Small water, soil and environmental laboratories measure ammonia, nitrate, phosphate and chloride by adding reagents and reading the colour. Done by hand, this ties up a technician all day. They need a benchtop automated chemistry analyzer that takes racks of samples, doses, warms, reads and cleans up after itself, driven from an ordinary computer.

We build specialist instruments and sell them through dealers, who install and repair them with hand tools. Many customers are far from a supplier, so a test may consume nothing but reagents, wash liquid and water. Users change the lamp and the reaction cells themselves. They lean on the machine while loading it, and they spill. It stands indoors at 15 to 30 °C, near a water supply and a waste container.

| Need | Target or limit |
|---|---|
| Volume | 200 a year |
| Cost to make | at most 6,000 euros |
| Bench space | at most 1,100 mm wide, 750 mm deep |
| Height with its cover open | at most 1,050 mm |
| Mass | at most 50 kg, for two people |
| Supply | 230 V, 300 W |
| Reaction places | 60, at 37 °C |
| Warm-up from 20 °C | at most 20 min |
| Rate | at least 150 tests an hour |
| Samples | at least 50 tubes, 13 x 75 mm |
| Standards | at least 15 tubes, 16 x 75 mm |
| Reagents | at least 12, of 15 mL or more |
| Light path | 10 mm, as the methods assume |
| Wavelengths | at least 6, within 340 to 880 nm |
| Smallest readable reaction | at most 350 µL |
| Doses | 10 µL to 1 mL |
| Cover | lifts with at most 30 N, stays where it is left |
| Safety | IEC 61010-1; drives stop when a user opens the cover |

---

**Twenty-four seconds for each test**

At 150 tests an hour I have 24 s per test, and one probe has to fetch reagent, fetch sample, dispense and rinse. The load at its tip is small: 1 mL of liquid and the drag of a tube, 0.02 kg. The harder cases are a probe that hits a tube, a blocked probe, and a user's hand.

**Reaching every tube**

A gantry would have to travel about 354 x 289 mm, with its rails and bridge above open tubes and across the racks that the user lifts out. A turning tray for 50 tubes at 20 mm pitch is 50 x 20 / π = 318 mm across and needs its own drive, and standards and reagents need room besides. I choose fixed straight racks and a folding arm on one post. Two links of 140 mm reach 280 mm; the farthest bottle is 265 mm from the post. Folded, the probe stands 68 mm from the post, over its wash well.

The post is a hollow 20 mm ball spline, so one shaft both turns and lifts, and both of those motors stay under the deck. The lift is 110 mm. Raised, the probe clears a 75 mm tube by 10 mm.

- **Swing.** I lump 0.17 kg at 280 mm and 0.35 kg at 140 mm: 0.0202 kg m². Reaching 180°/s in 0.1 s takes 0.0202 x 31.4 = 0.63 N m. A 0.4 N m stepper through 20:80 teeth is rated here at 1.2 N m.
- **Lift.** About 1 kg moves. Weight and 4 m/s² take 14 N; the belt drive is rated at 40 N. A 10 N spring reel carries the arm when power is off.
- **Elbow.** 0.17 kg at 140 mm, brought to 240°/s in 0.1 s, takes 0.14 N m against 0.16 rated. Most of that mass is really nearer the elbow, but this is the thinnest margin, so its ramp has to be tuned. If the swing speeds up with it while the arm is straight, the same mass asks 0.35 N m, so both ramps must then be longer. Staggering them isn't enough, as the swing alone asks 0.21 N m of the elbow.

The two 6808 swing bearings sit only 14 mm apart, centre to centre. Each 0.01 mm of play becomes 0.01 x 280 / 14 = 0.2 mm of height at the tip. I accept that because the probe senses the liquid's surface.

Both arms are milled aluminium. The probe is 316 tube, 1.5 mm outside, in a sprung PVC holder. It gives 3 mm in a crash, and a sensor then stops the lift.

**Sixty cells, read where they stand**

A single flow cell would still need 60 reaction cups, and pumping and rinsing between readings. I read through the reaction cell itself. Sixty acrylic cells stand on a 240 mm circle; the ring carries each through a fixed beam and under a wash head.

A cell is 10 x 5 mm at its floor, so 300 µL stands nearly 6 mm deep. The 3.6 mm beam ends 4.8 mm above the floor. With 0.6° of draft the path at the beam is 10.06 mm.

At 12,000 cells a year, clear windows call for injection moulding. It is the only piece I mould. Five cells make a segment, held by two pins and a thumb screw, so a user can change them through a round lid in the deck.

The ring's 0.9 N m stepper drives 120 teeth from 20. One cell pitch of 6° is exactly 20 full steps. Ring and liquid come to about 0.005 kg m²; shaking them ±3° eight times a second, to mix, takes about 0.7 N m against 2.5 rated.

The methods fix their wavelengths, so a wheel of eight filters, a measuring diode and a reference diode do the work of a costlier grating and array. A 20 W halogen lamp lights them.

The cells hang in an aluminium trough of about 1.3 kg. Heating it by 17 K takes 1.3 x 900 x 17 = 20 kJ, or under 6 min at 60 W before losses.

The wash head drops 49 mm, which brings its suction needles to 0.5 mm above the cell floor. Four pairs fill and suck, and a boot dries. If a needle lands on something, the block yields 3 mm on two springs, at 5.4 to 8.6 N, and a switch stops the drive.

**Dosing**

A 5.95 mm plunger with a 40 mm stroke displaces 27.8 x 40 = 1,112 µL. Its screw has a 4 mm lead, so a full step is 0.56 µL and a 10 µL dose is 18 steps. A pressure sensor stops it if the probe blocks.

**Water below, mains above**

The power supply and four like control boards sit in a rear housing above the deck, and a folded guard parts them from the arm's loop of tube and wires. Pumps and valves share one panel in a housing on the right. With its lid off and two screws undone, the panel lifts out.

The arm's tube and wires run in a sleeve from the rear wall. The probe tube and two leads go on through the hollow elbow shaft. Six lines end at fittings in the back of the base. Drips from the racks fall into a rimmed tray; at its inner corner the rim is open for about 24 mm, so a larger spill can run out there. The rim's other five corners have slits of about 4 mm. Neither is solved yet: before release a sealed corner piece has to close the gap, and the slits have to be sealed.

**A stiff floor and a cheap skin**

Everything that must line up stands on an 8 mm laser-cut aluminium plate, on hexagon posts with spigots. The ABS skin locates nothing precise, so it can be vacuum-formed and routed. An injection tool for a shell this size, at a guessed 150,000 euros, would add 750 euros to each of the first year's machines, an eighth of the cost aim. Brackets, panels and trays are laser-cut, and folded where needed; most small covers and the grips are printed nylon. Motors, spline, bearings, belts, hinges, diaphragm pumps, valves, optics and power supply are bought.

Users lean on the deck over the ring. There 100 N midway between props would sag 4 mm ABS by 10 mm or more, and the cell tabs are 3.5 mm below. So a 5 mm aluminium plate lies on the deck, screwed through it to four props. Taken as a beam across the 357 mm between them, with only the 198 mm of its width that no opening cuts, it sags 100 x 357³ / (48 x 69,000 x 2,063) = 0.7 mm. Its edges add about 0.3 mm. The plate also carries the ring of the round lid.

The hood pivots inside the machine's depth, so it needs no room behind. Shut, it weighs about 12 N m on its hinges. Two counterbalanced hinges give 10 N m of spring and 10 N m of friction, so lifting takes (12 − 10 + 10) / 0.562 = 21 N at the lip. If the springs slacken evenly as it opens, the most is (10.4 − 6.7 + 10) / 0.562 = 24 N, about 30° up.

**Building and opening it**

The arm drive, ring unit and pump panel are built aside. Posts and units go on the plate, the plate into the base tray, and the shell comes down over them. Then follow the deck plate, pump panel, wash block, wash head, racks, arm, rear housing, hood, side lid and door. The lamp is reached through a front door held by magnets.

Behind that door are belts and a hot lamp, so a reed switch on the ring plate joins those at the hood and the side lid. Any of the three, open, cuts the stepper drivers and the diaphragm pumps; the door's puts out the lamp too. The lamp's base stays hot, so a silicone sleeve on it serves as a grip. It runs 16 mm past the base, and fingers hold that hollow end; how warm it gets is to be tested. Spare lamps come with a sleeve.

Dealers teach the arm its places with the hood open. A jumper across the guards could be left in, with the probe at up to 1.5 m/s when swing and elbow turn together, so they hold a spring-return switch instead, on a lead that plugs in at the serial socket. The drives run only while it is held, and then at a tenth of full speed. The control board heeds only a fresh press, for a minute at most, so a link left in its place can't keep them live.

**Check**

- Volume: the processes suit 200 a year, with one moulded piece; the hours to build each machine are still to be worked out.
- Cost: not costed. Formed shells, laser-cut sheet, filters and stock steppers serve it, but parts and labour have to be priced against the 6,000 euros before release.
- Bench space: met, 978 x 660 mm without hoses.
- Height, open: met, 922 mm.
- Mass: 47 kg by estimate; to be weighed.
- Supply: heaters, lamp, pumps, valves and fans take 134 W, which leaves 166 W for motors, boards and losses; to be tested.
- Reaction places: met, 60; five are under the wash head at any time. Holding 37 °C in a room at 15 to 30 °C is to be tested.
- Consumables: liquids only, since cells and probe are washed; carry-over is to be tested.
- Warm-up: to be tested.
- Rate: four arm moves, eight lifts and a full dose take at most 6 + 4.4 + 2.7 = 13 s without ramps or rinsing; to be tested.
- Samples, standards, reagents: met, 64, 18 and 16 places; bottles hold about 17 mL.
- Light path: met, 10.06 mm.
- Wavelengths: met, eight.
- Smallest reaction: met, 300 µL.
- Doses: met; 1 mL takes 36 mm of the 40 mm stroke, at whose very end the plunger's screw head touches the motor's shelf, so the controller has to end the stroke sooner. Accuracy at 10 µL is to be tested by weighing.
- Cover: at most 24 N by calculation; lifting and holding at every angle to be tested.
- Safety: switches at hood, side lid and lamp door cut all stepper drivers and diaphragm pumps; the standard is to be tested.
- Ordinary computer: not met yet. The serial socket speaks RS-485, so a USB adapter has to be supplied; it isn't in the model.

Weak spots, which I accept unless marked open:

- The shut hood clears the raised probe's cap by only 4.5 mm over the front row, so nothing may lie on the window during a run. Open: users lean on the machine, so the window must be stiffened or the hood made higher. Stretched straight forward, the arm would strike the hood, so the controller folds it as it swings past.
- The belts under the deck are reached only with the body shell off.
- There is no emergency stop and no brake; the mains switch cuts everything. Open: that switch is at the back, and the risk assessment to IEC 61010-1 must settle whether a stop button is needed.
- Strong acid attacks the acetal racks, so spills must be rinsed off.

design.py (build123d, millimetres) builds the pieces and their assembly, and ends with product, the parts list, where each made piece names the folder of its shop programs. Its other words: bodies: what moves as one, the first standing still; joins: how the copies of a body hold; joints: a tree, each at 0 in the pose drawn; stops: copies that meet at the end of a range; loops: pins that close a linkage; couples: gears, screws, belts and cables; springs: their two ends; cables: drawn only; order: each copy with the way it comes from, and how far; show: about six seconds of the product at work; along: threaded on before the wire is fixed; yearly: how many are made in a year; spec: the ratings, loads, sizes and flows of such a product; drives: what moves each axis; tools: tool points with their payload; unit: two parts of one bought reducer or screw. Part 1 of 5:

FILE: design.py
"""Benchtop discrete chemistry analyzer: a two-link pipetting arm serves racks and a heated ring of 60 cuvettes."""
from functools import cache
from math import acos, asin, atan2, cos, degrees, hypot, radians, sin, tan

from build123d import *


# ---- Case: x from its middle, y from its front, z from the bench
WALL, DRAFT = 4, 1.2  # formed ABS
BODY_W, BODY_D, SKIRT_Z, DECK_Z = 920, 660, 60, 204
FRONT_R, REAR_R, EDGE_R = 45, 25, 8
UNDER_Z = DECK_Z - WALL
SIDE_X0, SIDE_X1, SIDE_Y0, SIDE_Y1 = 404, 516, 115, 607  # side housing
SIDE_W, SIDE_D = SIDE_X1 - SIDE_X0, SIDE_Y1 - SIDE_Y0
SIDE_AT = ((SIDE_X0 + SIDE_X1) / 2, (SIDE_Y0 + SIDE_Y1) / 2)
SIDE_FRAME_H, LID_H, LID_WALL, LID_DRAFT, LID_BEVEL = 11, 82, 3, 1.5, 38
TRIM_STOCK = 0.1  # on the trimmed edge of a formed shell
LID_Z = DECK_Z + SIDE_FRAME_H + TRIM_STOCK
LID_GRIP, LID_GRIP_Z = (38, 14), 15
DOOR_X, DOOR_W, DOOR_H, DOOR_GAP = 191, 332, 135, 0.7
DOOR_GRIP, DOOR_GRIP_AT = (100, 18), (67, 89)
DOOR_MAGNETS = [(x, z) for x in (-158, 158) for z in (30, 105)] + [(109, 58)]  # the last one works the door's switch
DOOR_SILL_Z, LEDGE_L, LEDGE = 20, 280, [(0, 0), (2, 0), (8, 3), (8, 6), (0, 6)]
PAN_W, PAN_Y0, PAN_Y1, PAN_Z, PAN_H, PAN_T = 840, 20, 640, 15, 49, 1
PAN_GAP = WALL + 1  # from the pan's flanges to the outside of the body
FEET = [(x, y) for x in (-340, 340) for y in (110, 570)]
PORTS = [(x, 42) for x in (290, 260, 230, 200)]  # water, water, wash liquid, waste
DRAINS = [(x, 42) for x in (45, 85)]  # wash well, trough
DATUM_Z, DATUM_T = PAN_Z + PAN_T, 8
FLOOR_Z = DATUM_Z + DATUM_T
DATUM_EARTH, PAN_EARTH = (130, 615), (170, 615)
FRONT_POSTS = [(-370, 45), (5, 42), (375, 45)]
REAR_POSTS = [(x, y) for x in (-358, 358) for y in (515, 626)]
DECK_PROPS = [(x, y) for x in (8, 365) for y in (75, 340)]  # with the deck plate, they keep a leaning hand off the ring
DECK_PLATE_T = 5
POST_AF, SPIGOT_D, SPIGOT_L = 14, 7.4, 2.5  # hexagon posts
DOWEL_D, DOWEL_L = 3, 10  # ISO 2338

# ---- Rear housing and hood
REAR_W, REAR_Y0, REAR_Y1, REAR_Z1, REAR_T, REAR_BEND = 756, 487, 650, 385, 1.5, 30
BRACKET_T, BRACKET_TAB = 3, 30
REAR_SCREW_X = REAR_POSTS[-1][0]
PANEL_SCREWS = [(x, z) for x in (-REAR_SCREW_X, REAR_SCREW_X) for z in (232, 356)]
SLEEVE_HOLE, HOSE_HOLE = (-97, 247), (-124, 258)
GUARD_X0, GUARD_X1, GUARD_Y0, GUARD_Y1, GUARD_Z1 = -280, -30, 491, 548, 335  # splash guard
GUARD_FEET, GUARD_SLOT = [(x, GUARD_Y1 + 14) for x in (GUARD_X0 + 20, GUARD_X1 - 20)], (-262, -110, 500, 538)
PIVOT_Y, PIVOT_Z, BOSS_D, BOSS_T, BOSS_SEAT = 572, 360, 68, 8, 3
PIVOT_EARS, PIVOT_BOLT_R, PIVOT_FACE = 25, 12, 9
HOOD_W, HOOD_TOP, HOOD_EDGE, HOOD_REAR = 796, 42, -128, 40  # from the pivot, with the hood shut
HOOD_R, HOOD_FLAT, HOOD_FRONT_DRAFT, HOOD_CORNER = 150, 410, 5, 18
RIM_T, RIM_W, RIM_FRONT, RIM_END, RIM_BEVEL = 16, 15, 527, 42, 7
SEAL_W, SEAL_END = 7, 76
SEAL_T = PIVOT_Z + HOOD_EDGE - RIM_T - DECK_Z
WINDOW_W, WINDOW_REAR, WINDOW_FRONT, WINDOW_R, WINDOW_FRONT_R, WINDOW_BOW_R = 624, 116, 536, 45, 20, 2000
PANE_T, PANE_LAP, PANE_ARC, TRIM_T, TRIM_W = 3, 14, 68, 2, 18
COVER_SCREWS, HOOD_STOPS = ([(-x, y), (x, y)] for x, y in ((REAR_SCREW_X, 540), (REAR_W / 2 - BRACKET_TAB / 2, PIVOT_Y + HOOD_TOP - WALL / 2)))
HOOD_SWITCH, COVER_EARTH = (505, PIVOT_Z + HOOD_EDGE - RIM_T / 2), (115, 636)

# ---- Electrics on the rear panel, as x and z
BOARD_W, BOARD_H, PCB_T = 90, 84, 1.6
BOARDS = [(x, 308) for x in (-298, -203, -108, -13)]
BOARD_HOLES = [(x, y) for x in (-41, 41) for y in (-38, 38)]
SUPPLY_AT, FAN_AT, INLET_AT, SERIAL_AT, CONVERTER_AT, EARTH_AT = (230, 305), (78, 335), (78, 235), (78, 278), (300, 224), (130, 224)
SUPPLY_HOLES = [(x, y) for x in (-75, 75) for y in (-25, 25)]
MOTOR_PLUGS, OUTPUT_PLUGS = [(x, -36) for x in (-28, -13)], [(x, -36) for x in (1, 11, 21, 31)]
INPUT_PLUGS, POWER_PLUG, BUS_PLUGS = [(x, 36) for x in (-29, -14, 1, 16)], (30, 34), [(-39, 0), (39, 0)]
GUARD_PLUGS = [(x, 22) for x in (-30, -21, -12)]
CABLE_SLOTS = [(-335, -165), (-150, 30), (50, 320)]

# ---- Racks
RACK_Y, RACK_L, RACK_Z, RACK_H = 163, 190, 138, 67
SAMPLE_W, SAMPLE_X = 37, [-320 + 38 * k for k in range(4)]
REAGENT_W, REAGENT_X = 46, [-88, -41]
STANDARDS_W, STANDARDS_L, STANDARDS_AT = 75, 146, (-301, 332)
PLACE_PITCH, STANDARDS_PITCH, PLACE_D, PLACE_DEPTH = 20, 22, 13.5, 60  # for tubes 13 x 75 and 16 x 75, and none taller: they stay 10 under the raised probe
BOTTLE_H, BOTTLE_DEPTH = 44, 34
PLACE_ROWS = [PLACE_PITCH * (k - 3.5) for k in range(8)]
FIN_T, FIN_L, FIN_H = 6, 13, 18
RACK_STUDS, STANDARDS_STUDS = (-60, 40), (-20, 40)  # unequal, so that a rack seats one way round only
BAY_T, BAY_POSTS = 2, [(-145, 84), (-145, 245), (-351, 84), (-351, 390)]
BOTTLES = [(x, RACK_Y + y) for x in REAGENT_X for y in PLACE_ROWS[:3]]

# ---- Arm: x and y from its post; heights with the arm as it is parked
ARM_AT, LINK, INNER_ANGLE, OUTER_ANGLE = (-190, 312), 140, -76, 76
LIFT_DOWN, LIFT_UP, SWING_RANGE = 86, 24, (-215, 55)
WELL_X = 2 * LINK * cos(radians(INNER_ANGLE))
BLOCK_W, BLOCK_H, BLOCK_X1, COLLAR_D, COLLAR_H = 40, 18, 92, 30, 5
BLOCK_SCREWS = [(48, -11), (48, 11)]
WELL_Z0, WELL_Z1, WELL_D, WELL_BORE, WELL_MOUTH, JET_D, JET_Z = 105, 217, 18, 12.5, 7, 1.2, 214.5
STANDPIPE_AT, STANDPIPE_D, STANDPIPE_H, STANDPIPE_IN, STANDPIPE_OUT = (-145, 424), 20, 56, 38, 25
PLUG_D, PLUG_L, STANDPIPE_BORE, STANDPIPE_PLUG_Z, STANDPIPE_FLAT = 3.4, 3, 5, 17, 8.5
SPLINE_D, HUB_D, HUB_Z, INNER_Z, INNER_T, ELBOW_R = 20, 38, 315, 333, 12, 17
HUB_SCREWS, HUB_SCREW_Z, HUB_SCREW_TIP = (120, 240), HUB_Z + 10, 8.87
HUB_BOLT_R, COVER_H, COVER_WALL, COVER_EXIT, COVER_POSTS = 14, 18.5, 1.5, 10, [(26, 0), (104, 0)]
OUTER_Z, OUTER_T, OUTER_W, TIP_Z = 316, 12, 18, 206
ELBOW_MOTOR_X, ELBOW_MOTOR_SEAT = 72.4, 8.5  # a 192 belt on 16 and 40 teeth
ELBOW_SENSOR_AT = (114, 5)  # aside, so that it sees the outer arm at one end of its range only
ELBOW_BOSS, ELBOW_BEARINGS, ELBOW_FLAT = 4, (-2, 7), 5.2  # from the inner arm's underside
CAP_H, CAP_SCREWS = 12, [(LINK - 11, -5.5), (LINK - 11, 5.5)]
LEVEL_X, LEVEL_W, LEVEL_L, LEVEL_DEPTH, LEVEL_PLUG_X = 97, 13, 48, 6, 20
PROBE_D, PROBE_BORE, PROBE_R, PROBE_LEG, CRASH = 1.5, 0.8, 7, 34, 3
HOLDER_Z, SEAT_Z, HOLDER_TOP_Z, HOLDER_COLLAR = 310, OUTER_Z + OUTER_T, 335, 2
FLAG_X, FLAG_L, FLAG_DROP = 105, 8, 15
PREHEATER_X, PREHEATER_L, PREHEATER_W, PREHEATER_DROP, PREHEATER_HOLES = 36, 32, 12, 8, [(-10, 0), (10, 0)]
# The arm's drive under the deck
ARM_PLATE_Z, ARM_PLATE_T, ARM_POSTS = 177, 8, [(-45, -38), (48, -38)]
ARM_TOP_Z = ARM_PLATE_Z + ARM_PLATE_T
UPRIGHT_X0, UPRIGHT_X1, UPRIGHT_Y, UPRIGHT_T, UPRIGHT_Z1 = -55, 45, 58, 8, 197
UPRIGHT_FEET = [(x, UPRIGHT_Y + UPRIGHT_T / 2) for x in (-45, 33)]
UPRIGHT_BOLT, REEL_AT = (38, ARM_PLATE_Z + 4), (16, ARM_PLATE_Z + 4)
SWING_Z, SWING_LIP, SWING_GAP, SWING_BOLT_R = 174, 1.5, 7, 36
SWING_BEARINGS = [SWING_Z + SWING_LIP, SWING_Z + SWING_LIP + 7 + SWING_GAP]
KEY_Z, KEY_R = 168.3, 13.5
SPLINE_NUT_D, SPLINE_NUT_L, SPLINE_NUT_Z = 30, 50, 159.5
SLEEVE_Z, SLEEVE_H, SWING_BELT_Z, SWING_DISC_Z, SWING_DISC_R = 158, 41, 157.5, 171, 38
SWING_MOTOR_AT, SWING_MOTOR_Z = (78, 45), 152  # a 284 belt on 20 and 80 teeth
SWING_SLOTS, SWING_FLAT, STOP_R, STOP_D, STOP_W, STOP_ANGLE = 48, 21, 42.5, 4, 6, -sum(SWING_RANGE) / 2
SWING_FORKS = [180 + side * 4.75 * 180 / SWING_SLOTS for side in (-1, 1)]  # a quarter of a slot out of step
LIFT_X, LIFT_MOTOR_Z, IDLER_Z, LIFT_BELT_Y, LIFT_SENSOR = -30, 174.5, 34.5, 43, (14, 150)  # a 320 belt on 20 teeth
CARRIAGE_Z, CARRIAGE_T, LUG_H, JAW_T, JAW_HOLES = 119, 14, 8, 3, (41, 53)
RETAINER_Z, RETAINERS = 10, [(-11, 13.7), (11, 13.7)]
ROLLER_Z, SHAFT_Z = CARRIAGE_Z + CARRIAGE_T / 2, CARRIAGE_Z + 2
BELT_W, BELT_T, BELT_PITCH, PULLEY_H = 6, 1.4, 2, 8

# ---- Reaction unit: x and y from the ring's axis
RING_AT, RING_R, CUVETTES, SEGMENT = (142, 248), 120, 60, 5
STEP = 360 / CUVETTES
RING_PLATE_Z, RING_PLATE_T = 100, 6
RING_TOP_Z = RING_PLATE_Z + RING_PLATE_T
RING_POSTS = [(x, y) for x in (-107, 193) for y in (-188, 177)]
RING_MOTOR_X, RING_BELT_Z, RING_DISC_Z, RING_DISC_R, RING_FLAT = 177, 82, 94, 50, 9.2  # a 500 belt on 20 and 120 teeth
HOUSING_Z, HOUSING_LIP, HOUSING_GAP, HOUSING_BOLT_R = 102, 2, 34, 26
RING_BEARINGS = [HOUSING_Z + HOUSING_LIP, HOUSING_Z + HOUSING_LIP + 9 + HOUSING_GAP]
SPINDLE_Z, CARRIER_Z, CARRIER_T, CARRIER_R, CARRIER_BOLT_R, SEGMENT_BOLT_R = 74, 182, 4, 113, 18, 104
SPINDLE_FLAT, SPINDLE_FLAT_L, SPINDLE_RELIEF = 6.5, 10, 14.8
CELL_L, CELL_W, CELL_DEPTH, CELL_WALL, CELL_DRAFT, FLANGE_T = 10, 5, 28, 1.2, 0.6, 1.5  # 10 mm light path
SEGMENT_PIN_D, SEGMENT_PIN_ANGLE, BEAM_D = 3.3, 10, 3.6  # 300 microlitres cover the beam
SEGMENT_BOSS, SEGMENT_POCKET, TAB_W, TAB_H = (10, 4), (6.6, 2.5), 14, 9
TROUGH_Z, TROUGH_H, TROUGH_W, GROOVE_W, TROUGH_FLOOR, FOAM_T, JACKET_ARC = 148, 32, 32, 14.5, 6, 6, 354
TROUGH_BOLT_R, TROUGH_DRAIN, BEAM_Z, DISPENSE_ANGLE = 131, (0, RING_R), 161, 28 * STEP
LAMP_W, LAMP_Y0, LAMP_Y1, LAMP_H, LAMP_FAN_AT = 36, -202, -146, 73, (-180, 157)
LAMP_FEET, LAMP_DOWELS, LAMP_EARS, REFERENCE_Y, LAMP_FAN_GAP = [(0, -192), (0, -158)], [(-12, -196), (12, -152)], 14, -156, 10
FILTER_Y, FILTER_W, FILTER_T, FILTER_H, FILTER_R, FILTERS, WHEEL_Y = -84, 82, 6, 74, 23, 9, -95
FILTER_Z = BEAM_Z - FILTER_R
FILTER_FEET, FILTER_DOWELS = ([(side * x, FILTER_Y + FILTER_T / 2) for side in (-1, 1)] for x in (14, 26))
SHROUD_WALL, SHROUD_R, SHROUD_EARS, SHROUD_EAR_T = 1.5, 32.5, [(-36.5, 118), (36.5, 118)], 3
PHOTO_W, PHOTO_H, PHOTO_Z, PHOTO_PLUG_X, PHOTO_HOLES, PHOTO_ROOM = 62, 22, 166, 12, [(-27, 6), (27, 6)], 10
PHOTO_Y = FILTER_Y + FILTER_T + 10 + PCB_T
HATCH_AT, HATCH_D, HATCH_BEVEL = (142, 130), 114, 1
DOOR_SWITCH, DOOR_SWITCH_SEAT, SWITCH_FEET = (158, -240.5, 118), 8.5, [(151, -205), (165, -205)]
LAMP_GRIP = (20, 14, -24, -2)  # outside, bore, and its ends from the lamp's seat
WASH_Y, WASH_RODS, WASH_POSTS, WASH_ROD_D, WASH_STROKE = 164, 22, 40, 10, 49
WASH_CARRIAGE_Z, WASH_CARRIAGE_T, WASH_GUIDE_Z, WASH_GUIDE_T = 160, 8, 176, 18
HEAD_W, HEAD_Y0, HEAD_Y1, COVER_Z, HEAD_COVER_H, HEAD_SPACER_Y = 60, 100, 178, 267, 35, 152
WASH_PLATE_Y0, WASH_PLATE_Z, WASH_PLATE_T = 127, 265, 6
HEAD_Z, HEAD_T, HEAD_SPAN = WASH_PLATE_Z + WASH_PLATE_T, 16, (108, 144)
JAM, JAM_AT, WASH_PINS, WASH_PIN_D, WASH_PIN_SEAT = 3, (0, 134), [(-15, 134), (15, 134)], 5.5, 2
WASH_PIN_PLAY, WASH_PIN_COAT = 0.05, 0.02  # PTFE, on which the needle block slides when it is pushed off centre
NEEDLE_D, NEEDLE_WALL, NEEDLE_OFF, NEEDLE_PLAY, NEEDLE_WAY = 1.6, 0.3, 2.5, 0.05, 1.2
FILL_WALL = 0.55  # the fill needles' bore of 0.5 throttles the feed to what the suction needles take
SUCTION_Z, FILL_Z, NEEDLE_TOP_Z, GALLERY_Z, BOOT_H, BOOT_SEAT, BOOT_LEAD = 207.5, 215.5, HEAD_Z + 7.5, HEAD_Z + 11, 14, 9, 1
STATIONS = [90 + STEP * k for k in range(-2, 3)]  # the last one dries
SUCTION_Y, FILL_Y = 121.2, 116.2
HEAD_PORTS, DIVIDER_X = [(-6.4, SUCTION_Y + 1.5), (6.4, FILL_Y - 1.5), (22.5, FILL_Y - 1.5)], 15  # suction, water, wash liquid
NUT_BOLTS = 8

# ---- Fluid panel in the side housing
PANEL_X, PANEL_T, PANEL_Y0, PANEL_Y1, PANEL_Z0, PANEL_Z1 = 420, 3, 165, 535, 68, 262
STAND_W, STAND_T, STAND_FEET, STAND_PIN_Z, STAND_SCREW_Z = 30, 4, [(-20, -8), (-20, 8)], 78, 250
STANDS = [(PANEL_X - PANEL_T, y) for y in (PANEL_Y0 + STAND_W / 2, PANEL_Y1 - STAND_W / 2)]
PANEL_FEET = [(x + a, y + b) for x, y in STANDS for a, b in STAND_FEET]
PUMP_Y, SHELF_L, SHELF_W, SHELF_T, SHELF_Z0, SHELF_Z1, SHELF_BOLTS = 215, 66, 56, 8, 108, 184, 10
PUMP_SCREW_X, PLUNGER_X, PUMP_ROD_Y, PLUNGER_D, PLUNGER_L, PUMP_STROKE = 24, 50, 21, 6, 65, 40  # 1.1 mL
PUMP_CARRIAGE_Z, PUMP_CARRIAGE_T, PUMP_HEAD_H, PUMP_HEAD_BOLTS = 159, 14, 58, 10
PUMP_FLAT, PUMP_FLAT_Z, SEAL_D, SEAL_L, SEAL_FLANGE = 13.5, 32, 9, 3.8, 0.8
VALVES, PUMPS = [(y, 236) for y in (335, 385, 479)], [(335, 135), (385, 135), (435, 135), (495, 150)]  # dosing water, rinse water, wash liquid, waste
PUMP_HEADS = 3 * [(32, 50, 30)] + [(44, 60, 40)]
LID_SWITCH = (260, 245)
PORT_Y, PORT_X, PUMP_INLET_Z = 8, 16, 40
BARB_D, ELBOW_BARB_Z = 3, 6  # all barbs but the drains' take tube 2.5 x 4

# ---- Standard sizes
PITCH = {2.5: 0.45, 3: 0.5, 4: 0.7, 5: 0.8, 6: 1, 8: 1.25, 10: 1.5}
CLEAR = {2.5: 2.9, 3: 3.4, 4: 4.5, 5: 5.5, 6: 6.6}
STEPPERS = {28: (23, 2.5, 22, 5), 42: (31, 3, 22, 5), 57: (47.14, 4, 38.1, 6.35)}  # NEMA 11, 17, 23: holes, thread, pilot, shaft
MOTOR_THREAD_DEPTH = {28: 3.5, 42: 5, 57: 5}
SEAT = {d: d + 0.02 for d in (21, 32, 52)} | {28: 27.99}  # for a bearing's outer ring: H7 where a pair slides in with retaining compound, M7 where one is pressed
JOURNAL = {d: d + 0.01 for d in (12, 15, 40)}  # k6, for its inner ring
LEAD_IN = {d: d - 0.02 for d in JOURNAL}  # the shaft's end, over which the bearings slide to their journals
SLIP, GLUE_GAP = 0.02, 0.1  # play of a hub on its shaft, and round a bonded needle, plug or pipe
SENSOR_PITCH, SENSOR_GAP = 0.5, 0.5  # proximity switches M5 x 0.5
FORK_EARS, FORK_OUT, DISC_T = 8, 4, 1.5
ORIGIN, CUT = [(0, 0)], Mode.SUBTRACT
UP, DOWN, LEFT, RIGHT, FRONT, BACK = (0, 0, 1), (0, 0, -1), (-1, 0, 0), (1, 0, 0), (0, -1, 0), (0, 1, 0)


# ======== Patterns and features

def polar(r, angle):
    return (r * cos(radians(angle)), r * sin(radians(angle)))


def circle_of(r, count, first=0):
    return [polar(r, first + 360 * k / count) for k in range(count)]


def moved(points, by):
    return [(x + by[0], y + by[1]) for x, y in points]


def square(side, at=(0, 0)):
    return moved([(x, y) for x in (-side / 2, side / 2) for y in (-side / 2, side / 2)], at)


def motor_holes(size, at=(0, 0)):
    return square(STEPPERS[size][0], at)


def fork_holes(disc_r, angle):
    return [moved([polar(side * FORK_EARS, angle + 90)], polar(disc_r + FORK_OUT, angle))[0] for side in (-1, 1)]


def pitch_r(teeth):
    return teeth * BELT_PITCH / radians(360)


def on_axis(axis, a, b, c):
    """A place c along an axis, at a and b across it."""
    return {"z": Pos(a, b, c), "y": Pos(a, c, b) * Rot(-90, 0, 0), "x": Pos(c, a, b) * Rot(0, 90, 0)}[axis]


def block(x0, x1, y0, y1, z0, z1, mode=Mode.ADD, r=0):
    """A box between two corners; r rounds its upright edges."""
    with BuildSketch(Plane.XY.offset(z0)) as plan:
        with Locations(((x0 + x1) / 2, (y0 + y1) / 2)):
            RectangleRounded(x1 - x0, y1 - y0, r) if r else Rectangle(x1 - x0, y1 - y0)
    extrude(plan.sketch, z1 - z0, mode=mode)


def prism(corners, c0, c1, plane=Plane.XY, mode=Mode.ADD, taper=0):
    """An outline through corners (a, b) or (a, b, radius), extruded from c0 to c1 off a plane."""
    with BuildSketch(plane.offset(c0)) as plan:
        Polygon(*[c[:2] for c in corners], align=None)
        for a, b, r in (c for c in corners if len(c) == 3):
            fillet(plan.vertices().sort_by_distance((a, b, 0))[0], r)
    extrude(plan.sketch, c1 - c0, dir=plane.z_dir, taper=taper, mode=mode)


def lever(r0, r1, length, z0, z1, mode=Mode.ADD):
    """Two circles along x and the tangents between them."""
    angle = degrees(acos((r0 - r1) / length))
    (a, b), (c, d) = polar(r0, angle), polar(r1, angle)
    with BuildSketch(Plane.XY.offset(z0)) as plan:
        with BuildLine():
            ThreePointArc((a, b), (-r0, 0), (a, -b))
            Line((a, -b), (length + c, -d))
            ThreePointArc((length + c, -d), (length + r1, 0), (length + c, d))
            Line((length + c, d), (a, b))
        make_face()
    extrude(plan.sketch, z1 - z0, mode=mode)


def rod(d, c0, c1, at=ORIGIN, axis="z", mode=Mode.ADD):
    with Locations(*[on_axis(axis, a, b, (c0 + c1) / 2) for a, b in at]):
        Cylinder(d / 2, abs(c1 - c0), mode=mode)


def hole(d, c0, c1, at=ORIGIN, axis="z"):
    rod(d, c0, c1, at, axis, CUT)


def tapped(m, c0, c1, at=ORIGIN, axis="z"):
    """A blind thread from the face c0 to c1; its core runs three pitches further."""
    hole(m, c0, c1, at, axis)
    hole(m - PITCH[m], c1, c1 + (3 if c1 > c0 else -3) * PITCH[m], at, axis)


def sunk(m, c0, c1, at=ORIGIN, axis="z"):
    """A clearance hole, countersunk in the face c0 for ISO 10642."""
    head, way = 1.12 * m, 1 if c1 > c0 else -1
    depth = head - CLEAR[m] / 2
    hole(CLEAR[m], c0, c1, at, axis)
    with Locations(*[on_axis(axis, a, b, c0 + way * depth / 2) for a, b in at]):
        Cone(*(head, CLEAR[m] / 2)[::way], depth, mode=CUT)


def lead_in(d, z, size=0.5, at=ORIGIN):
    """Chamfers the upper mouth of a bore."""
    with Locations(*[(a, b, z - size / 2) for a, b in at]):
        Cone(d / 2, d / 2 + size, size, mode=CUT)


def socket(c0, c1, at=ORIGIN, drilled=True):
    """Takes a spigot, in the face c0; drilled, it ends in the drill's point."""
    r, way = SPIGOT_D / 2 + 0.05, 1 if c1 > c0 else -1
    floor, point = c0 + (SPIGOT_L + 0.5) * way, r / tan(radians(59))
    hole(2 * r, c0, floor, at)
    if drilled:
        with Locations(*[(a, b, floor + way * point / 2) for a, b in at]):
            Cone(*(r, 0)[::way], point, mode=CUT)


def flat(x, z0, z1, angle=0):
    """A flat on a round piece, x from its axis."""
    with Locations(Rot(0, 0, angle) * Pos(x + 10, 0, (z0 + z1) / 2)):
        Box(20, 60, z1 - z0, mode=CUT)


def turned(*corners, lead=0.4):
    """A profile of (diameter, z), listed outward from the bottom, revolved about z; its square outer corners get a lead-in."""
    points, outline = [Vector(d / 2, z) for d, z in corners], []
    for a, b, c in zip(points[-1:] + points, points, points[1:] + points[:1]):
        u, v = b - a, c - b
        if lead and b.X and u.normalized().cross(v.normalized()).Z > 0.99:
            size = min(lead, u.length / 3, v.length / 3)
            outline += [b - u.normalized() * size, b + v.normalized() * size]
        else:
            outline.append(b)
    with BuildSketch(Plane.XZ) as section:
        Polygon(*outline, align=None)
    revolve(section.sketch, Axis.Z)


def tube(outside, inside, z0, z1, lead=0.4):
    turned((inside, z0), (outside, z0), (outside, z1), (inside, z1), lead=lead)


def fold(start, end, normal, t, *legs, mode=Mode.ADD):
    """Sheet that runs on to the right of the edge start-end of its underside. Each leg: angle toward normal, inside radius, straight length."""
    way = Vector(end) - Vector(start)
    out = way.normalized().cross(Vector(normal))
    here, left = Vector(0, 0), Vector(0, 1)
    with BuildSketch(Plane(start, x_dir=out, z_dir=-way)) as section:
        with BuildLine():
            Line(here, here + left * t)
            for angle, r, length in legs:
                if angle:
                    centre = here + left * (r + t if angle > 0 else -r)
                    for p in (here, here + left * t):
                        ThreePointArc(*[centre + (p - centre).rotate(Axis.Z, angle * f) for f in (0, 0.5, 1)])
                    here, left = centre + (here - centre).rotate(Axis.Z, angle), left.rotate(Axis.Z, angle)
                if length:
                    ahead = here + left.rotate(Axis.Z, -90) * length
                    Line(here, ahead)
                    Line(here + left * t, ahead + left * t)
                    here = ahead
            Line(here, here + left * t)
        make_face()
    extrude(section.sketch, way.length, dir=way, mode=mode)


# ======== Base and body

def make_base_pan():
    """Teal tray; its flanges close the underside of the body."""
    t, x, y0, y1 = PAN_T, PAN_W / 2 - 2 * PAN_T, PAN_Y0 + 2 * PAN_T, PAN_Y1 - 2 * PAN_T
    wall, edge, z0 = (90, t, PAN_H - 4 * t), BODY_W / 2 - PAN_GAP, PAN_H - t
    corners = [(-x, y0, 0), (x, y0, 0), (x, y1, 0), (-x, y1, 0)]
    with BuildPart() as pan:
        block(-x, x, y0, y1, 0, t)
        for k, flange in enumerate((PAN_Y0 - PAN_GAP - t, 0, BODY_D - PAN_Y1 - PAN_GAP - t, 0)):
            fold(corners[k], corners[(k + 1) % 4], UP, t, wall, (-90, t, flange))
        root, front, rear = PAN_W / 2 + t, PAN_GAP + 1, BODY_D - PAN_GAP - 1
        prism([(-root, front), (-root, rear), (-edge, rear, REAR_R), (-edge, FRONT_R, 20), (11 - edge, front + 10, 20)], z0, PAN_H)
        bay = SIDE_X1 - PAN_GAP
        prism([(root, front), (edge - 11, front + 10, 20), (edge, FRONT_R, 20), (edge, SIDE_Y0 + PAN_GAP, 12), (bay, SIDE_Y0 + PAN_GAP, 10), (bay, SIDE_Y1 - PAN_GAP, 10),
               (edge, SIDE_Y1 - PAN_GAP, 12), (edge, rear, REAR_R), (root, rear)], z0, PAN_H)
        hole(CLEAR[6], 0, t, FEET)
        hole(CLEAR[4], 0, t, [PAN_EARTH])
        hole(8.2, PAN_Y1 - t, PAN_Y1, moved(PORTS, (0, -PAN_Z)), "y")
        hole(10.2, PAN_Y1 - t, PAN_Y1, moved(DRAINS, (0, -PAN_Z)), "y")
        for k in range(9):  # air for the lamp
            block(60 + 20 * k, 66 + 20 * k, 110, 190, 0, t, CUT, r=2.9)
    return pan.part


POSTS = FRONT_POSTS + REAR_POSTS + DECK_PROPS + BAY_POSTS + moved(RING_POSTS, RING_AT) + moved(ARM_POSTS, ARM_AT)
SUNK_FEET = POSTS + moved(UPRIGHT_FEET, ARM_AT)


def make_datum_plate():
    with BuildPart() as plate:
        block(-385, 416, PAN_Y0 + 6, PAN_Y1 - 6, 0, DATUM_T, r=8)
        for window in ((-310, -175, 70, 230), (-115, -8, 70, 420), (55, 305, 90, 395), (-310, -30, 440, 595), (15, 305, 455, 595)):
            block(*window, 0, DATUM_T, CUT, r=15)
        sunk(4, 0, DATUM_T, SUNK_FEET)
        socket(DATUM_T, 0, POSTS)
        hole(6, 0, DATUM_T, FEET)
        hole(4, 0, DATUM_T, PANEL_FEET + [DATUM_EARTH, PAN_EARTH])
    return plate.part


def post(length, head=0):
    """A spigot at its foot locates it, and one at its head the plate that it carries."""
    with BuildPart() as part:
        tube(SPIGOT_D, 0, -SPIGOT_L, length + head)
        hexagon(POST_AF, 0, length)
        tapped(4, -SPIGOT_L, 14 - SPIGOT_L)
        tapped(4, length + head, length + head - 14)
    return part.part


def make_deck_post():
    return post(UNDER_Z - FLOOR_Z)


def make_bay_post():
    return post(RACK_Z - BAY_T - FLOOR_Z)


def make_arm_post():
    return post(ARM_PLATE_Z - FLOOR_Z, SPIGOT_L)


def make_ring_post():
    return post(RING_PLATE_Z - FLOOR_Z, SPIGOT_L)


def body_form(inset, z0=0):
    """The body's skin, set in by inset, from z0 above its skirt."""
    i, x = inset + z0 * tan(radians(DRAFT)), BODY_W / 2
    with BuildPart() as form:
        prism([(-x + i, i, FRONT_R - i), (x - i, i, FRONT_R - i), (x - i, SIDE_Y0 + i, 6 + i), (SIDE_X1 - i, SIDE_Y0 + i, 14 - i),
               (SIDE_X1 - i, SIDE_Y1 - i, 14 - i), (x - i, SIDE_Y1 - i, 6 + i), (x - i, BODY_D - i, REAR_R - i), (-x + i, BODY_D - i, REAR_R - i)],
              z0, DECK_Z - SKIRT_Z - inset, taper=DRAFT)
        fillet(form.edges().group_by(Axis.Z)[-1], EDGE_R - inset)
    return form.part


DOORWAY = [(DOOR_X + DOOR_W / 2, -10), (DOOR_X + DOOR_W / 2, DOOR_H, 3.7), (DOOR_X - DOOR_W / 2, DOOR_H, 3.7), (DOOR_X - DOOR_W / 2, -10)]


def make_body_shell():
    top, gap = DECK_Z - SKIRT_Z, 1.5
    z = (top - WALL - 1, top)
    x0, x1, x2 = SAMPLE_X[0] - SAMPLE_W / 2 - gap, SAMPLE_X[-1] + SAMPLE_W / 2 + gap, STANDARDS_AT[0] + STANDARDS_W / 2 + gap
    y0, y1, y2 = RACK_Y - RACK_L / 2 - gap, RACK_Y + RACK_L / 2 + gap, STANDARDS_AT[1] + STANDARDS_L / 2 + gap
    with BuildPart() as shell:
        add(body_form(0))
        add(body_form(WALL, -1), mode=CUT)
        prism(DOORWAY, -12, 1, Plane.XZ, CUT)
        prism([(x, y, 3.5) for x, y in ((x0, y0), (x1, y0), (x1, y1), (x2, y1), (x2, y2), (x0, y2))], *z, mode=CUT)  # sample racks
        block(REAGENT_X[0] - REAGENT_W / 2 - gap, REAGENT_X[1] + REAGENT_W / 2 + gap, y0, y1, *z, CUT, r=3.5)
        block(SIDE_X0 + 6, SIDE_X1 - 18, SIDE_Y0 + 35, SIDE_Y1 - 35, *z, CUT, r=6)  # fluid panel
        for a, b in CABLE_SLOTS:
            block(a, b, 585, 635, *z, CUT, r=10)
        block(*GUARD_SLOT, *z, CUT, r=10)
        block(RING_AT[0] - 12, RING_AT[0] + 28, RING_AT[1] + HEAD_Y1 + 17, RING_AT[1] + HEAD_Y1 + 27, *z, CUT, r=4)  # the wash head's tubes
        block(RING_AT[0] - 33, RING_AT[0] + 33, RING_AT[1] + RING_R - 11, RING_AT[1] + RING_R + 8, *z, CUT, r=6)  # wash needles
        hole(HATCH_D - 8, *z, [HATCH_AT])
        hole(SPLINE_NUT_D + 3, *z, [ARM_AT])
        hole(WELL_D + 2, *z, moved([(WELL_X, 0)], ARM_AT))
        hole(8, *z, moved([polar(RING_R, DISPENSE_ANGLE)], RING_AT))
        hole(WASH_ROD_D + 2, *z, moved(WASH_ROD_AT, RING_AT))
        hole(CLEAR[6], *z, [STANDPIPE_AT])
        hole(CLEAR[4], *z, REAR_POSTS + DECK_PROPS + GUARD_FEET + moved(BLOCK_SCREWS, ARM_AT))
        sunk(4, top, z[0], FRONT_POSTS)
    return shell.part


def make_deck_plate():
    """Lies on the deck over the ring and takes a leaning hand's load to the props; it carries the hatch ring."""
    t = DECK_PLATE_T
    with BuildPart() as plate:
        block(-6, 379, 56, 400, 0, t, r=8)
        block(RING_AT[0] - 33, RING_AT[0] + 33, RING_AT[1] + RING_R - 11, RING_AT[1] + RING_R + 8, 0, t, CUT, r=6)  # wash needles
        hole(HATCH_D - 8, 0, t, [HATCH_AT])
        hole(8, 0, t, moved([polar(RING_R, DISPENSE_ANGLE)], RING_AT))
        sunk(4, t, 0, DECK_PROPS)
    return plate.part


def make_door():
    """Lifts out of the front for changing the lamp."""
    w, (x, z) = DOOR_W / 2 - DOOR_GAP, DOOR_GRIP_AT
    with BuildPart() as door:
        prism([(-w, 0), (w, 0), (w, DOOR_H - DOOR_GAP, 3), (-w, DOOR_H - DOOR_GAP, 3)], -WALL, 0, Plane.XZ)
        with BuildSketch(Plane.XZ):
            with Locations((x, z)):
                RectangleRounded(DOOR_GRIP[0] + 0.4, DOOR_GRIP[1] + 0.4, 6.2)
        extrude(amount=-WALL, mode=CUT)
        hole(10.1, WALL - 2, WALL, DOOR_MAGNETS, "y")
    return door.part


def make_door_frame():
    with BuildPart() as frame:
        block(-DOOR_W / 2 - 15, DOOR_W / 2 + 15, 6, DOOR_H, 0, 1, r=3)
        block(-DOOR_W / 2 + 16, DOOR_W / 2 - 16, DOOR_SILL_Z, DOOR_H - 14, 0, 1, CUT, r=6)
    return frame.part


def make_door_ledge():
    """Carries the door on the sill of its frame; its bevel leads it in."""
    with BuildPart() as ledge:
        prism(LEDGE, -LEDGE_L / 2, LEDGE_L / 2, Plane.YZ)
    return ledge.part


def make_door_grip():
    """A finger pocket, bonded on from behind; the door's face is z = 0. Its room runs up behind the door, so that fingers hook there."""
    w, h, hook, depth = DOOR_GRIP[0] / 2, DOOR_GRIP[1] / 2, 10, 22
    with BuildPart() as part:
        block(-w - 3, w + 3, -h - 3, h + hook + 3, -depth, -WALL, r=6)
        block(-w, w, -h, h, -WALL, 1.2, r=6)
        block(-w + 1.5, w - 1.5, -h + 1.5, h - 1.5, -WALL - 1.5, 1.2, CUT, r=4.5)
        block(-w - 1, w + 1, -h - 1, h + hook + 1, 2 - depth, -WALL - 1.5, CUT, r=4)
    return part.part


def make_lid_grip():
    """A finger pocket that is set into the wall; its rim lies on z = 0."""
    w, h, r, depth = LID_GRIP[0] / 2, LID_GRIP[1] / 2, 3.5, 14
    with BuildPart() as part:
        block(-w, w, -h, h, -depth, 0, r=r)
        block(-w - 1.5, w + 1.5, -h - 1.5, h + 1.5, 0, 1.2, r=r + 1.5)
        block(-w + 1.5, w - 1.5, -h + 1.5, h - 1.5, 1.5 - depth, 1.2, CUT, r=r - 1.5)
    return part.part


def make_side_frame():
    """Black frame under the side lid, with a lip that locates it."""
    w, d, lip = SIDE_W / 2, SIDE_D / 2, LID_WALL + 0.6
    with BuildPart() as frame:
        block(-w - 2, w + 2, -d - 2, d + 2, 0, SIDE_FRAME_H, r=8)
        block(-w + lip, w - lip, -d + lip, d - lip, SIDE_FRAME_H, SIDE_FRAME_H + 4, r=5)
        block(-w + 6.5, w - 10, -d + 12, d - 12, 0, SIDE_FRAME_H + 4, CUT, r=7)
    return frame.part


def lid_form(inset, z0=0):
    i, top = inset + z0 * tan(radians(LID_DRAFT)), LID_H - inset
    w, d, bevel = SIDE_W / 2 - i, SIDE_D / 2 - i, LID_BEVEL - inset * (1 - tan(radians(22.5)))
    with BuildPart() as form:
        prism([(-w, -d), (w, -d), (w, d), (-w, d)], z0, top, taper=LID_DRAFT)
        chamfer(form.edges().group_by(Axis.Z)[-1].filter_by(Axis.X), bevel)
        fillet(form.edges().filter_by(lambda e: e.center().Z > z0 + 1), 7 - inset)
    return form.part


LID_OPENING = [(x * (LID_GRIP[0] / 2 + 0.05), LID_GRIP_Z + z * (LID_GRIP[1] / 2 + 0.05), 3.5) for x, z in ((-1, -1), (1, -1), (1, 1), (-1, 1))]


def make_side_lid():
    with BuildPart() as lid:
        add(lid_form(0))
        add(lid_form(LID_WALL, -1), mode=CUT)
        prism(LID_OPENING, SIDE_D / 2 - 8, SIDE_D / 2, Plane.XZ, CUT)
    return lid.part


def make_hatch_ring():
    with BuildPart() as ring:
        turned((96, -5), (HATCH_D - 8.2, -5), (HATCH_D - 8.2, 0), (HATCH_D, 0), (HATCH_D, 6), (HATCH_D - 7.6, 6), (HATCH_D - 7.6, 3), (96, 3), lead=0.6)
        block(-12, 12, 50.5, HATCH_D, 1, 6, CUT)  # a fingertip gets under the lid, and the ledge inside it still shuts out light
    return ring.part


def make_hatch_lid():
    """Covers the place where cuvette segments are changed."""
    with BuildPart() as lid:
        rod(HATCH_D - 8, 0, 5)
        chamfer(lid.edges().sort_by(Axis.Z)[-1], HATCH_BEVEL)
    return lid.part


def make_standpipe():
    """Leads rinse water from the rear housing down to the wash block. A cemented plug closes its bore above the screw."""
    with BuildPart() as pipe:
        turned((0, 0), (STANDPIPE_D, 0), (STANDPIPE_D, STANDPIPE_H - 9), (STANDPIPE_D - 2, STANDPIPE_H - 4), (STANDPIPE_D - 9, STANDPIPE_H), (0, STANDPIPE_H))
        hole(6, 0, 14)
        hole(STANDPIPE_BORE, 14, STANDPIPE_IN + 3)
        for side, z in ((1, STANDPIPE_IN), (-1, STANDPIPE_OUT)):
            flat(STANDPIPE_FLAT, z - 6, z + 6, 90 * side)  # for the fitting's washer
            tapped(5, side * STANDPIPE_FLAT, side * (STANDPIPE_FLAT - 5), [(0, z)], "y")
    return pipe.part


def stopper(d):
    with BuildPart() as part:
        rod(d, 0, PLUG_L)
    return part.part


def make_standpipe_plug():
    return stopper(STANDPIPE_BORE - GLUE_GAP)


# ======== Rear housing

def hinge_bracket():
    """The right one: its outer face is x = 0, and its three tabs point inward."""
    t, depth, height = BRACKET_T, REAR_Y1 - REAR_T, REAR_Z1 - REAR_T - DECK_Z
    leg, front = (90, t, BRACKET_TAB - 2 * t), REAR_Y0 + REAR_T
    tabs = [((0, 500, 2 * t), (0, 634, 2 * t)), ((0, depth - 2 * t, 16), (0, depth - 2 * t, height - 16)), ((0, 619, height - 2 * t), (0, 527, height - 2 * t))]
    with BuildPart() as bracket:
        prism([(front, 0), (depth, 0), (depth, height), (front, height, REAR_BEND - REAR_T)], -t, 0, Plane.YZ)
        block(-t, 0, 500 - t, 634 + t, 0, 2 * t, CUT)
        block(-t, 0, depth - 2 * t, depth, 16 - t, height - 16 + t, CUT)
        block(-t, 0, 527 - t, 619 + t, height - 2 * t, height, CUT)
        for start, end in tabs:
            fold(end, start, LEFT, t, leg)
        inward = (-REAR_W / 2, 0)
        hole(CLEAR[4], 0, t, moved(REAR_POSTS[2:], inward))
        hole(3, height - t, height, moved([COVER_SCREWS[1], HOOD_STOPS[1]], inward))
        hole(3, depth - t, depth, moved(PANEL_SCREWS[2:], (-REAR_W / 2, -DECK_Z)), "y")
        hole(24.4, -t, 0, [(PIVOT_Y, PIVOT_Z - DECK_Z)], "x")
        hole(CLEAR[4], -t, 0, [(PIVOT_Y + y, PIVOT_Z - DECK_Z) for y in (-PIVOT_EARS, PIVOT_EARS)], "x")
    return bracket.part


def make_right_bracket():
    return hinge_bracket()


def make_left_bracket():
    with BuildPart() as bracket:
        add(mirror(hinge_bracket(), Plane.YZ, mode=Mode.PRIVATE))
        hole(5, 0, BRACKET_T, moved([HOOD_SWITCH], (0, -DECK_Z)), "x")
    return bracket.part


def make_rear_cover():
    """Front and top of the rear housing in one bend."""
    w, height = REAR_W / 2, REAR_Z1 - DECK_Z
    with BuildPart() as cover:
        fold((-w, 0, 0), (w, 0, 0), BACK, REAR_T, (0, 0, height - REAR_BEND), (90, REAR_BEND - REAR_T, REAR_Y1 - REAR_Y0 - REAR_BEND))
        hole(CLEAR[3], height - REAR_T, height, moved(COVER_SCREWS + HOOD_STOPS, (0, -REAR_Y0)))
        hole(CLEAR[4], height - REAR_T, height, moved([COVER_EARTH], (0, -REAR_Y0)))
        hole(10, 0, REAR_T, moved([SLEEVE_HOLE], (0, -DECK_Z)), "y")
        hole(12.5, 0, REAR_T, moved([HOSE_HOLE], (0, -DECK_Z)), "y")
    return cover.part


def make_splash_guard():
    """Shuts the sleeve's loop and the liquid lines off from the electrics; what leaks in it runs down through the deck."""
    t, x0, x1, y, height = REAR_T, GUARD_X0, GUARD_X1, GUARD_Y1, GUARD_Z1 - DECK_Z
    reach, low, high = (90, t, GUARD_Y1 - GUARD_Y0 - 2 * t), 2 * t, height - 2 * t
    with BuildPart() as guard:
        block(x0, x1, y - t, y, low, high)
        fold((x1, y - t, low), (x0, y - t, low), BACK, t, (90, t, 22))
        for start, end in (((x0, y, high), (x0, y, low)), ((x1, y, high), (x0, y, high)), ((x1, y, low), (x1, y, high))):
            fold(start, end, FRONT, t, reach)
        hole(CLEAR[4], 0, t, GUARD_FEET)
    return guard.part


BOARD_SCREWS = [p for at in BOARDS for p in moved(BOARD_HOLES, at)]
INLET_EARS, SERIAL_EARS, SERIAL_NUT = [(-20, 0), (20, 0)], [(-12.5, 0), (12.5, 0)], 4
INLET_SCREWS, SERIAL_SCREWS = moved(INLET_EARS, INLET_AT), moved(SERIAL_EARS, SERIAL_AT)
CONVERTER_HOLES, FAN_SCREWS = [(-24, 0), (24, 0)], square(50, FAN_AT)


def make_rear_panel():
    """Carries the electrics on its +z face."""
    t, low = REAR_T, (0, -DECK_Z)
    with BuildPart() as panel:
        with BuildSketch():
            with Locations((0, 0.5)):
                Rectangle(REAR_W, REAR_Z1 - t - DECK_Z - 0.5, align=(Align.CENTER, Align.MIN))
            for d, points in ((CLEAR[3], PANEL_SCREWS + INLET_SCREWS + SERIAL_SCREWS + moved(CONVERTER_HOLES, CONVERTER_AT)), (CLEAR[4], moved(SUPPLY_HOLES, SUPPLY_AT) + FAN_SCREWS + [EARTH_AT]), (4.2, BOARD_SCREWS)):
                with Locations(moved(points, low)):
                    Circle(d / 2, mode=CUT)
            with Locations(moved([INLET_AT], low)):
                RectangleRounded(28, 44, 3, mode=CUT)  # IEC 60320 C14 inlet module
            with Locations(moved([SERIAL_AT], low)):
                RectangleRounded(19, 11, 2, mode=CUT)  # D-sub 9
            for k in range(-3, 4):
                with Locations(moved([FAN_AT], (0, 7.5 * k - DECK_Z))):
                    SlotOverall(2 * (28**2 - (7.5 * k)**2) ** 0.5, 5, mode=CUT)
            with Locations((-155, 28)):
                with GridLocations(12, 0, 28, 1):
                    SlotOverall(30, 5, rotation=90, mode=CUT)
        extrude(amount=t)
    return panel.part


# ======== Hood, drawn shut, about its pivot

def hood_side(z):
    """Half the hood's width at a height."""
    return HOOD_W / 2 - (z - HOOD_EDGE) * tan(radians(DRAFT))


def hood_front(z, inset=0):
    """How far the front wall lies ahead of the pivot at a height."""
    x, rise = polar(HOOD_R - inset, HOOD_FRONT_DRAFT)
    return HOOD_FLAT + x + (HOOD_TOP - HOOD_R + rise - z) * tan(radians(HOOD_FRONT_DRAFT))


def hood_form(inset, z0=HOOD_EDGE):
    """The hood's skin with a rear wall, which is trimmed away."""
    top, r, centre, rear = HOOD_TOP - inset, HOOD_R - inset, (-HOOD_FLAT, HOOD_TOP - HOOD_R), 70
    with BuildPart() as form:
        with BuildSketch(Plane.YZ):
            with BuildLine():
                arc = CenterArc(centre, r, 90, 90 - HOOD_FRONT_DRAFT)
                Polyline(arc @ 1, (-hood_front(z0, inset), z0), (rear + 10, z0), (rear, top), arc @ 0)
            make_face()
        extrude(amount=HOOD_W, both=True)
        low, high = hood_side(z0) - inset, hood_side(top + 1) - inset
        prism([(-low, z0), (low, z0), (high, top + 1), (-high, top + 1)], -100, 600, Plane.XZ, Mode.INTERSECT)
        fillet(form.edges().filter_by(lambda e: e.center().Z > z0 + 1 and abs(e.center().X) > 1 and e.center().Y < rear - 1), HOOD_CORNER - inset)
    return form.part


CHEEK = [(-HOOD_REAR, HOOD_TOP + 9), (-HOOD_REAR, 22, 7), (36, 22, 22), (36, -10, 30), (12, -86, 40), (-RIM_END - 4, HOOD_EDGE - 9)]


def window_outline(front, rear, grow=0, front_r=0):
    """From y = front to a rear edge that is bowed toward the hinge, and reaches rear in the middle."""
    w, r = WINDOW_W / 2 + grow, WINDOW_BOW_R + grow
    with BuildSketch(mode=Mode.PRIVATE) as plan:
        with BuildLine():
            corner = rear + grow - r + (r * r - w * w) ** 0.5
            Polyline((-w, corner), (-w, front), (w, front), (w, corner))
            ThreePointArc((w, corner), (0, rear + grow), (-w, corner))
        make_face()
        fillet(plan.vertices().group_by(Axis.Y)[-1], WINDOW_R + grow)
        if front_r:
            fillet(plan.vertices().group_by(Axis.Y)[0], front_r)
    return plan.sketch


def make_hood_shell():
    with BuildPart() as hood:
        add(hood_form(0))
        add(hood_form(WALL, HOOD_EDGE - 1), mode=CUT)
        prism(CHEEK + [(120, HOOD_EDGE - 9), (120, HOOD_TOP + 9)], -HOOD_W, HOOD_W, Plane.YZ, CUT)
        extrude(Pos(0, 0, HOOD_EDGE) * window_outline(-WINDOW_FRONT, -WINDOW_REAR, front_r=WINDOW_FRONT_R), HOOD_TOP + 1 - HOOD_EDGE, dir=UP, mode=CUT)
        hole(CLEAR[4], -HOOD_W, HOOD_W, circle_of(PIVOT_BOLT_R, 3, 90), "x")
    return hood.part


def horseshoe(w, front, r, end):
    return [(-w, -end), (-w, -front, r), (w, -front, r), (w, -end)]


RIM = horseshoe(HOOD_W / 2, hood_front(HOOD_EDGE), HOOD_CORNER, RIM_END) + horseshoe(HOOD_W / 2 - RIM_W, RIM_FRONT, 12, RIM_END)[::-1]
SEAL = horseshoe(HOOD_W / 2 - RIM_W + SEAL_W, RIM_FRONT + SEAL_W, 12 + SEAL_W, SEAL_END) + horseshoe(HOOD_W / 2 - RIM_W, RIM_FRONT, 12, SEAL_END)[::-1]


def make_hood_rim():
    """Stiffens the hood's edge; it is bevelled in toward the seal."""
    w = HOOD_W / 2
    with BuildPart() as rim:
        prism(RIM, 0, RIM_T)
        outside = rim.edges().group_by(Axis.Z)[0].filter_by(lambda e: abs(e.center().X) > w - 7 or e.center().Y < -RIM_FRONT - 9)
        chamfer(outside.filter_by(lambda e: e.center().Y < -RIM_END - 1), RIM_BEVEL)
    return rim.part


def make_hood_seal():
    """A soft edge that the hood shuts on; it seals against nothing but light and dust."""
    with BuildPart() as seal:
        prism(SEAL, 0, SEAL_T)
    return seal.part


def draped(t, r, grow, arc, mode=Mode.ADD, z=0):
    """Sheet that follows the hood's top and front, from its outer face z = 0 at the start of the curve; grow widens the window's outline."""
    w = WINDOW_W / 2 + grow
    extrude(Pos(0, 0, z) * window_outline(0, HOOD_FLAT - WINDOW_REAR, grow), t, dir=DOWN, mode=mode)
    fold((w, 0, z), (-w, 0, z), DOWN, t, (arc, r - t, 0), mode=mode)


def make_window():
    with BuildPart() as pane:
        draped(PANE_T, HOOD_R - WALL, PANE_LAP, PANE_ARC)
    return pane.part


def make_window_trim():
    r = HOOD_R - WALL - PANE_T
    with BuildPart() as trim:
        draped(TRIM_T, r, PANE_LAP, PANE_ARC)
        draped(TRIM_T + 2, r + 1, PANE_LAP - TRIM_W, PANE_ARC - degrees(TRIM_W / r), CUT, z=1)
    return trim.part


def cheek_slope(z, side):
    """Cuts a pivot piece off where the cheek leans: through z on the axis, away to that side."""
    with Locations(Pos(0, 0, z) * Rot(-DRAFT, 0, 0) * Pos(0, 0, side * 10)):
        Box(100, 100, 20, mode=CUT)


def make_pivot_pad():
    t = hood_side(0) - WALL - REAR_W / 2 - PIVOT_FACE
    with BuildPart() as pad:
        rod(36, 0, t + 2)
        cheek_slope(t, 1)
        hole(CLEAR[4], 0, t + 2, circle_of(PIVOT_BOLT_R, 3, 90))
    return pad.part


def make_pivot_boss():
    with BuildPart() as boss:
        rod(BOSS_D, -2, BOSS_T)
        fillet(boss.edges().sort_by(Axis.Z)[-1], 3)
        cheek_slope(0, -1)
        hole(CLEAR[4], -2, BOSS_T, circle_of(PIVOT_BOLT_R, 3, 90))
        hole(8.2, BOSS_SEAT, BOSS_T, circle_of(PIVOT_BOLT_R, 3, 90))
    return boss.part


# ======== Racks

def rack_studs():
    return [(x, RACK_Y + y) for x in SAMPLE_X + REAGENT_X for y in RACK_STUDS] + moved([(0, y) for y in STANDARDS_STUDS], STANDARDS_AT)

def make_rack_bay():
    """A rimmed tray for drips, which are wiped out through the deck; studs locate the racks."""
    t, x0, x1, x2, y0, y1, y2, gap = BAY_T, -363, -14, -259, 64, 259, 410, 24
    rims = [((x0, y2), (x0, y0)), ((x0, y0), (x1, y0)), ((x1, y0), (x1, y1)), ((x1, y1), (x2 + 4, y1)), ((x2, y1 + gap), (x2, y2)), ((x2, y2), (x0, y2))]
    with BuildPart() as bay:
        prism([(x0, y0), (x1, y0), (x1, y1), (x2, y1, 2), (x2, y2), (x0, y2)], 0, t)
        for start, end in rims:
            fold((*start, 0), (*end, 0), UP, t, (90, t, 16))
        hole(CLEAR[4], 0, t, BAY_POSTS)
        hole(3, 0, t, rack_studs())
    return bay.part


def rack(width, length, studs):
    """It is lifted by a fin at each end, and two cones find the studs."""
    block(-width / 2, width / 2, -length / 2, length / 2, 0, RACK_H)
    for x in (-width / 2 - FIN_L, FIN_T / 2):
        for y in (-length / 2 - FIN_L, length / 2 - FIN_L):
            block(x, x + (width - FIN_T) / 2 + FIN_L, y, y + 2 * FIN_L, RACK_H - FIN_H, RACK_H, CUT, r=5)
    hole(3.4, 0, 6.5, [(0, y) for y in studs])
    with Locations(*[(0, y, 1.15) for y in studs]):
        Cone(4, 1.7, 2.3, mode=CUT)


def make_sample_rack():
    with BuildPart() as part:
        rack(SAMPLE_W, RACK_L, RACK_STUDS)
        hole(PLACE_D, RACK_H - PLACE_DEPTH, RACK_H, [(x, y) for x in (-9, 9) for y in PLACE_ROWS])
    return part.part


def make_standards_rack():
    with BuildPart() as part:
        rack(STANDARDS_W, STANDARDS_L, STANDARDS_STUDS)
        hole(PLACE_D + 3, RACK_H - PLACE_DEPTH, RACK_H, [(x, y) for x in (-STANDARDS_PITCH, 0, STANDARDS_PITCH) for y in PLACE_ROWS[1:-1]])
    return part.part


def make_reagent_rack():
    with BuildPart() as part:
        rack(REAGENT_W, RACK_L, RACK_STUDS)
        for y in PLACE_ROWS:
            block(-18, 18, y - 8, y + 8, RACK_H - BOTTLE_DEPTH, RACK_H, CUT, r=6.5)
    return part.part


# ======== Arm drive, under the deck

STOP_PINS = [polar(STOP_R, STOP_ANGLE + end + side * degrees(asin((STOP_W + STOP_D) / 2 / STOP_R))) for side, end in zip((-1, 1), SWING_RANGE)]


def make_arm_plate():
    t, y = ARM_PLATE_T, UPRIGHT_Y
    with BuildPart() as plate:
        prism([(UPRIGHT_X0, -48, 6), (104, -48, 6), (104, 69, 6), (54, 69, 4), (54, y, 4), (-8, y), (-8, 38, 4), (UPRIGHT_X0, 38, 4)], 0, t)
        hole(60.2, 0, t)
        hole(WELL_D + 2, 0, t, [(WELL_X, 0)])
        hole(CLEAR[4], 0, t, ARM_POSTS)
        socket(0, t, ARM_POSTS)
        hole(STOP_D - 0.01, 0, t, STOP_PINS)
        hole(4.2, 0, t, motor_holes(42, SWING_MOTOR_AT))  # room to tension the belt
        hole(3, 0, t, circle_of(SWING_BOLT_R, 3, 60) + [p for a in SWING_FORKS for p in fork_holes(SWING_DISC_R, a)])
        hole(4, 0, t, BLOCK_SCREWS)
        tapped(4, y, y - 10, [(x, z - ARM_PLATE_Z) for x, z in (UPRIGHT_BOLT, REEL_AT)], "y")
    return plate.part


def make_lift_plate():
    """Lies in x and y, with its back on z = 0; the ends of its slot stop the lift."""
    t, low = UPRIGHT_T, (0, -FLOOR_Z)
    with BuildPart() as plate:
        block(UPRIGHT_X0, UPRIGHT_X1, 0, UPRIGHT_Z1 - FLOOR_Z, 0, t)
        with BuildSketch():
            SlotCenterPoint((0, ROLLER_Z + (LIFT_UP - LIFT_DOWN) / 2 - FLOOR_Z), (0, ROLLER_Z + LIFT_UP - FLOOR_Z), 10.1)
            SlotCenterPoint((LIFT_X, IDLER_Z + 1.5 - FLOOR_Z), (LIFT_X, IDLER_Z - 1 - FLOOR_Z), CLEAR[5])  # the idler slides to tension the belt
        extrude(amount=t, mode=CUT)
        hole(22.2, 0, t, moved([(LIFT_X, LIFT_MOTOR_Z)], low))
        sunk(3, t, 0, moved(motor_holes(42, (LIFT_X, LIFT_MOTOR_Z)), low))
        hole(5, 0, t, moved([LIFT_SENSOR], low))
        hole(CLEAR[4], 0, t, moved([UPRIGHT_BOLT, REEL_AT], low))
        tapped(4, 0, 14, [(x, t / 2) for x, _ in UPRIGHT_FEET], "y")
    return plate.part


def make_swing_housing():
    z0, top = ARM_TOP_Z - SWING_Z, SWING_LIP + 14 + SWING_GAP
    with BuildPart() as housing:
        turned((48, 0), (60, 0), (60, z0), (80, z0), (80, z0 + 5), (60, z0 + 5), (60, top), (SEAT[52], top), (SEAT[52], SWING_LIP), (48, SWING_LIP))
        hole(CLEAR[3], z0, z0 + 5, circle_of(SWING_BOLT_R, 3, 60))
    return housing.part


def make_swing_spacer():
    with BuildPart() as spacer:
        tube(51.9, 47, 0, SWING_GAP)
    return spacer.part


def make_swing_bush():
    """Between the inner rings, so that each bearing is pressed on by that ring."""
    with BuildPart() as bush:
        tube(43.5, 40.1, 0, SWING_GAP)
    return bush.part


def make_swing_sleeve():
    """Turns in the swing bearings; the spline nut is set in retaining compound and keyed by a screw."""
    start, neck = SWING_BEARINGS[0] - SLEEVE_Z, SWING_BEARINGS[1] + 7 - SLEEVE_Z
    seat, bore, lip = JOURNAL[40], SPLINE_NUT_D + 2 * SLIP, SPLINE_NUT_Z - SLEEVE_Z
    with BuildPart() as sleeve:
        turned((26, 0), (LEAD_IN[40], 0), (LEAD_IN[40], start - 0.5), (seat, start), (seat, neck), (43.5, neck), (43.5, SLEEVE_H), (bore, SLEEVE_H), (bore, lip), (26, lip))
        hole(3.1, 0, seat, [(0, KEY_Z - SLEEVE_Z)], "x")
    return sleeve.part


def code_disc(r, hub, hub_flat, teeth):
    """Slots to count; one is left out on the side where a flat clocks the disc on its pulley's hub."""
    with BuildSketch(mode=Mode.PRIVATE) as plan:
        Circle(r)
        Circle(hub / 2 + GLUE_GAP, mode=CUT)
        with Locations((hub_flat + GLUE_GAP + 1, 0)):
            Rectangle(2, hub)
        with PolarLocations(r, teeth - 1, 360 / teeth, 360 - 360 / teeth):
            Rectangle(9, 1.6, mode=CUT)
    extrude(plan.sketch, DISC_T)
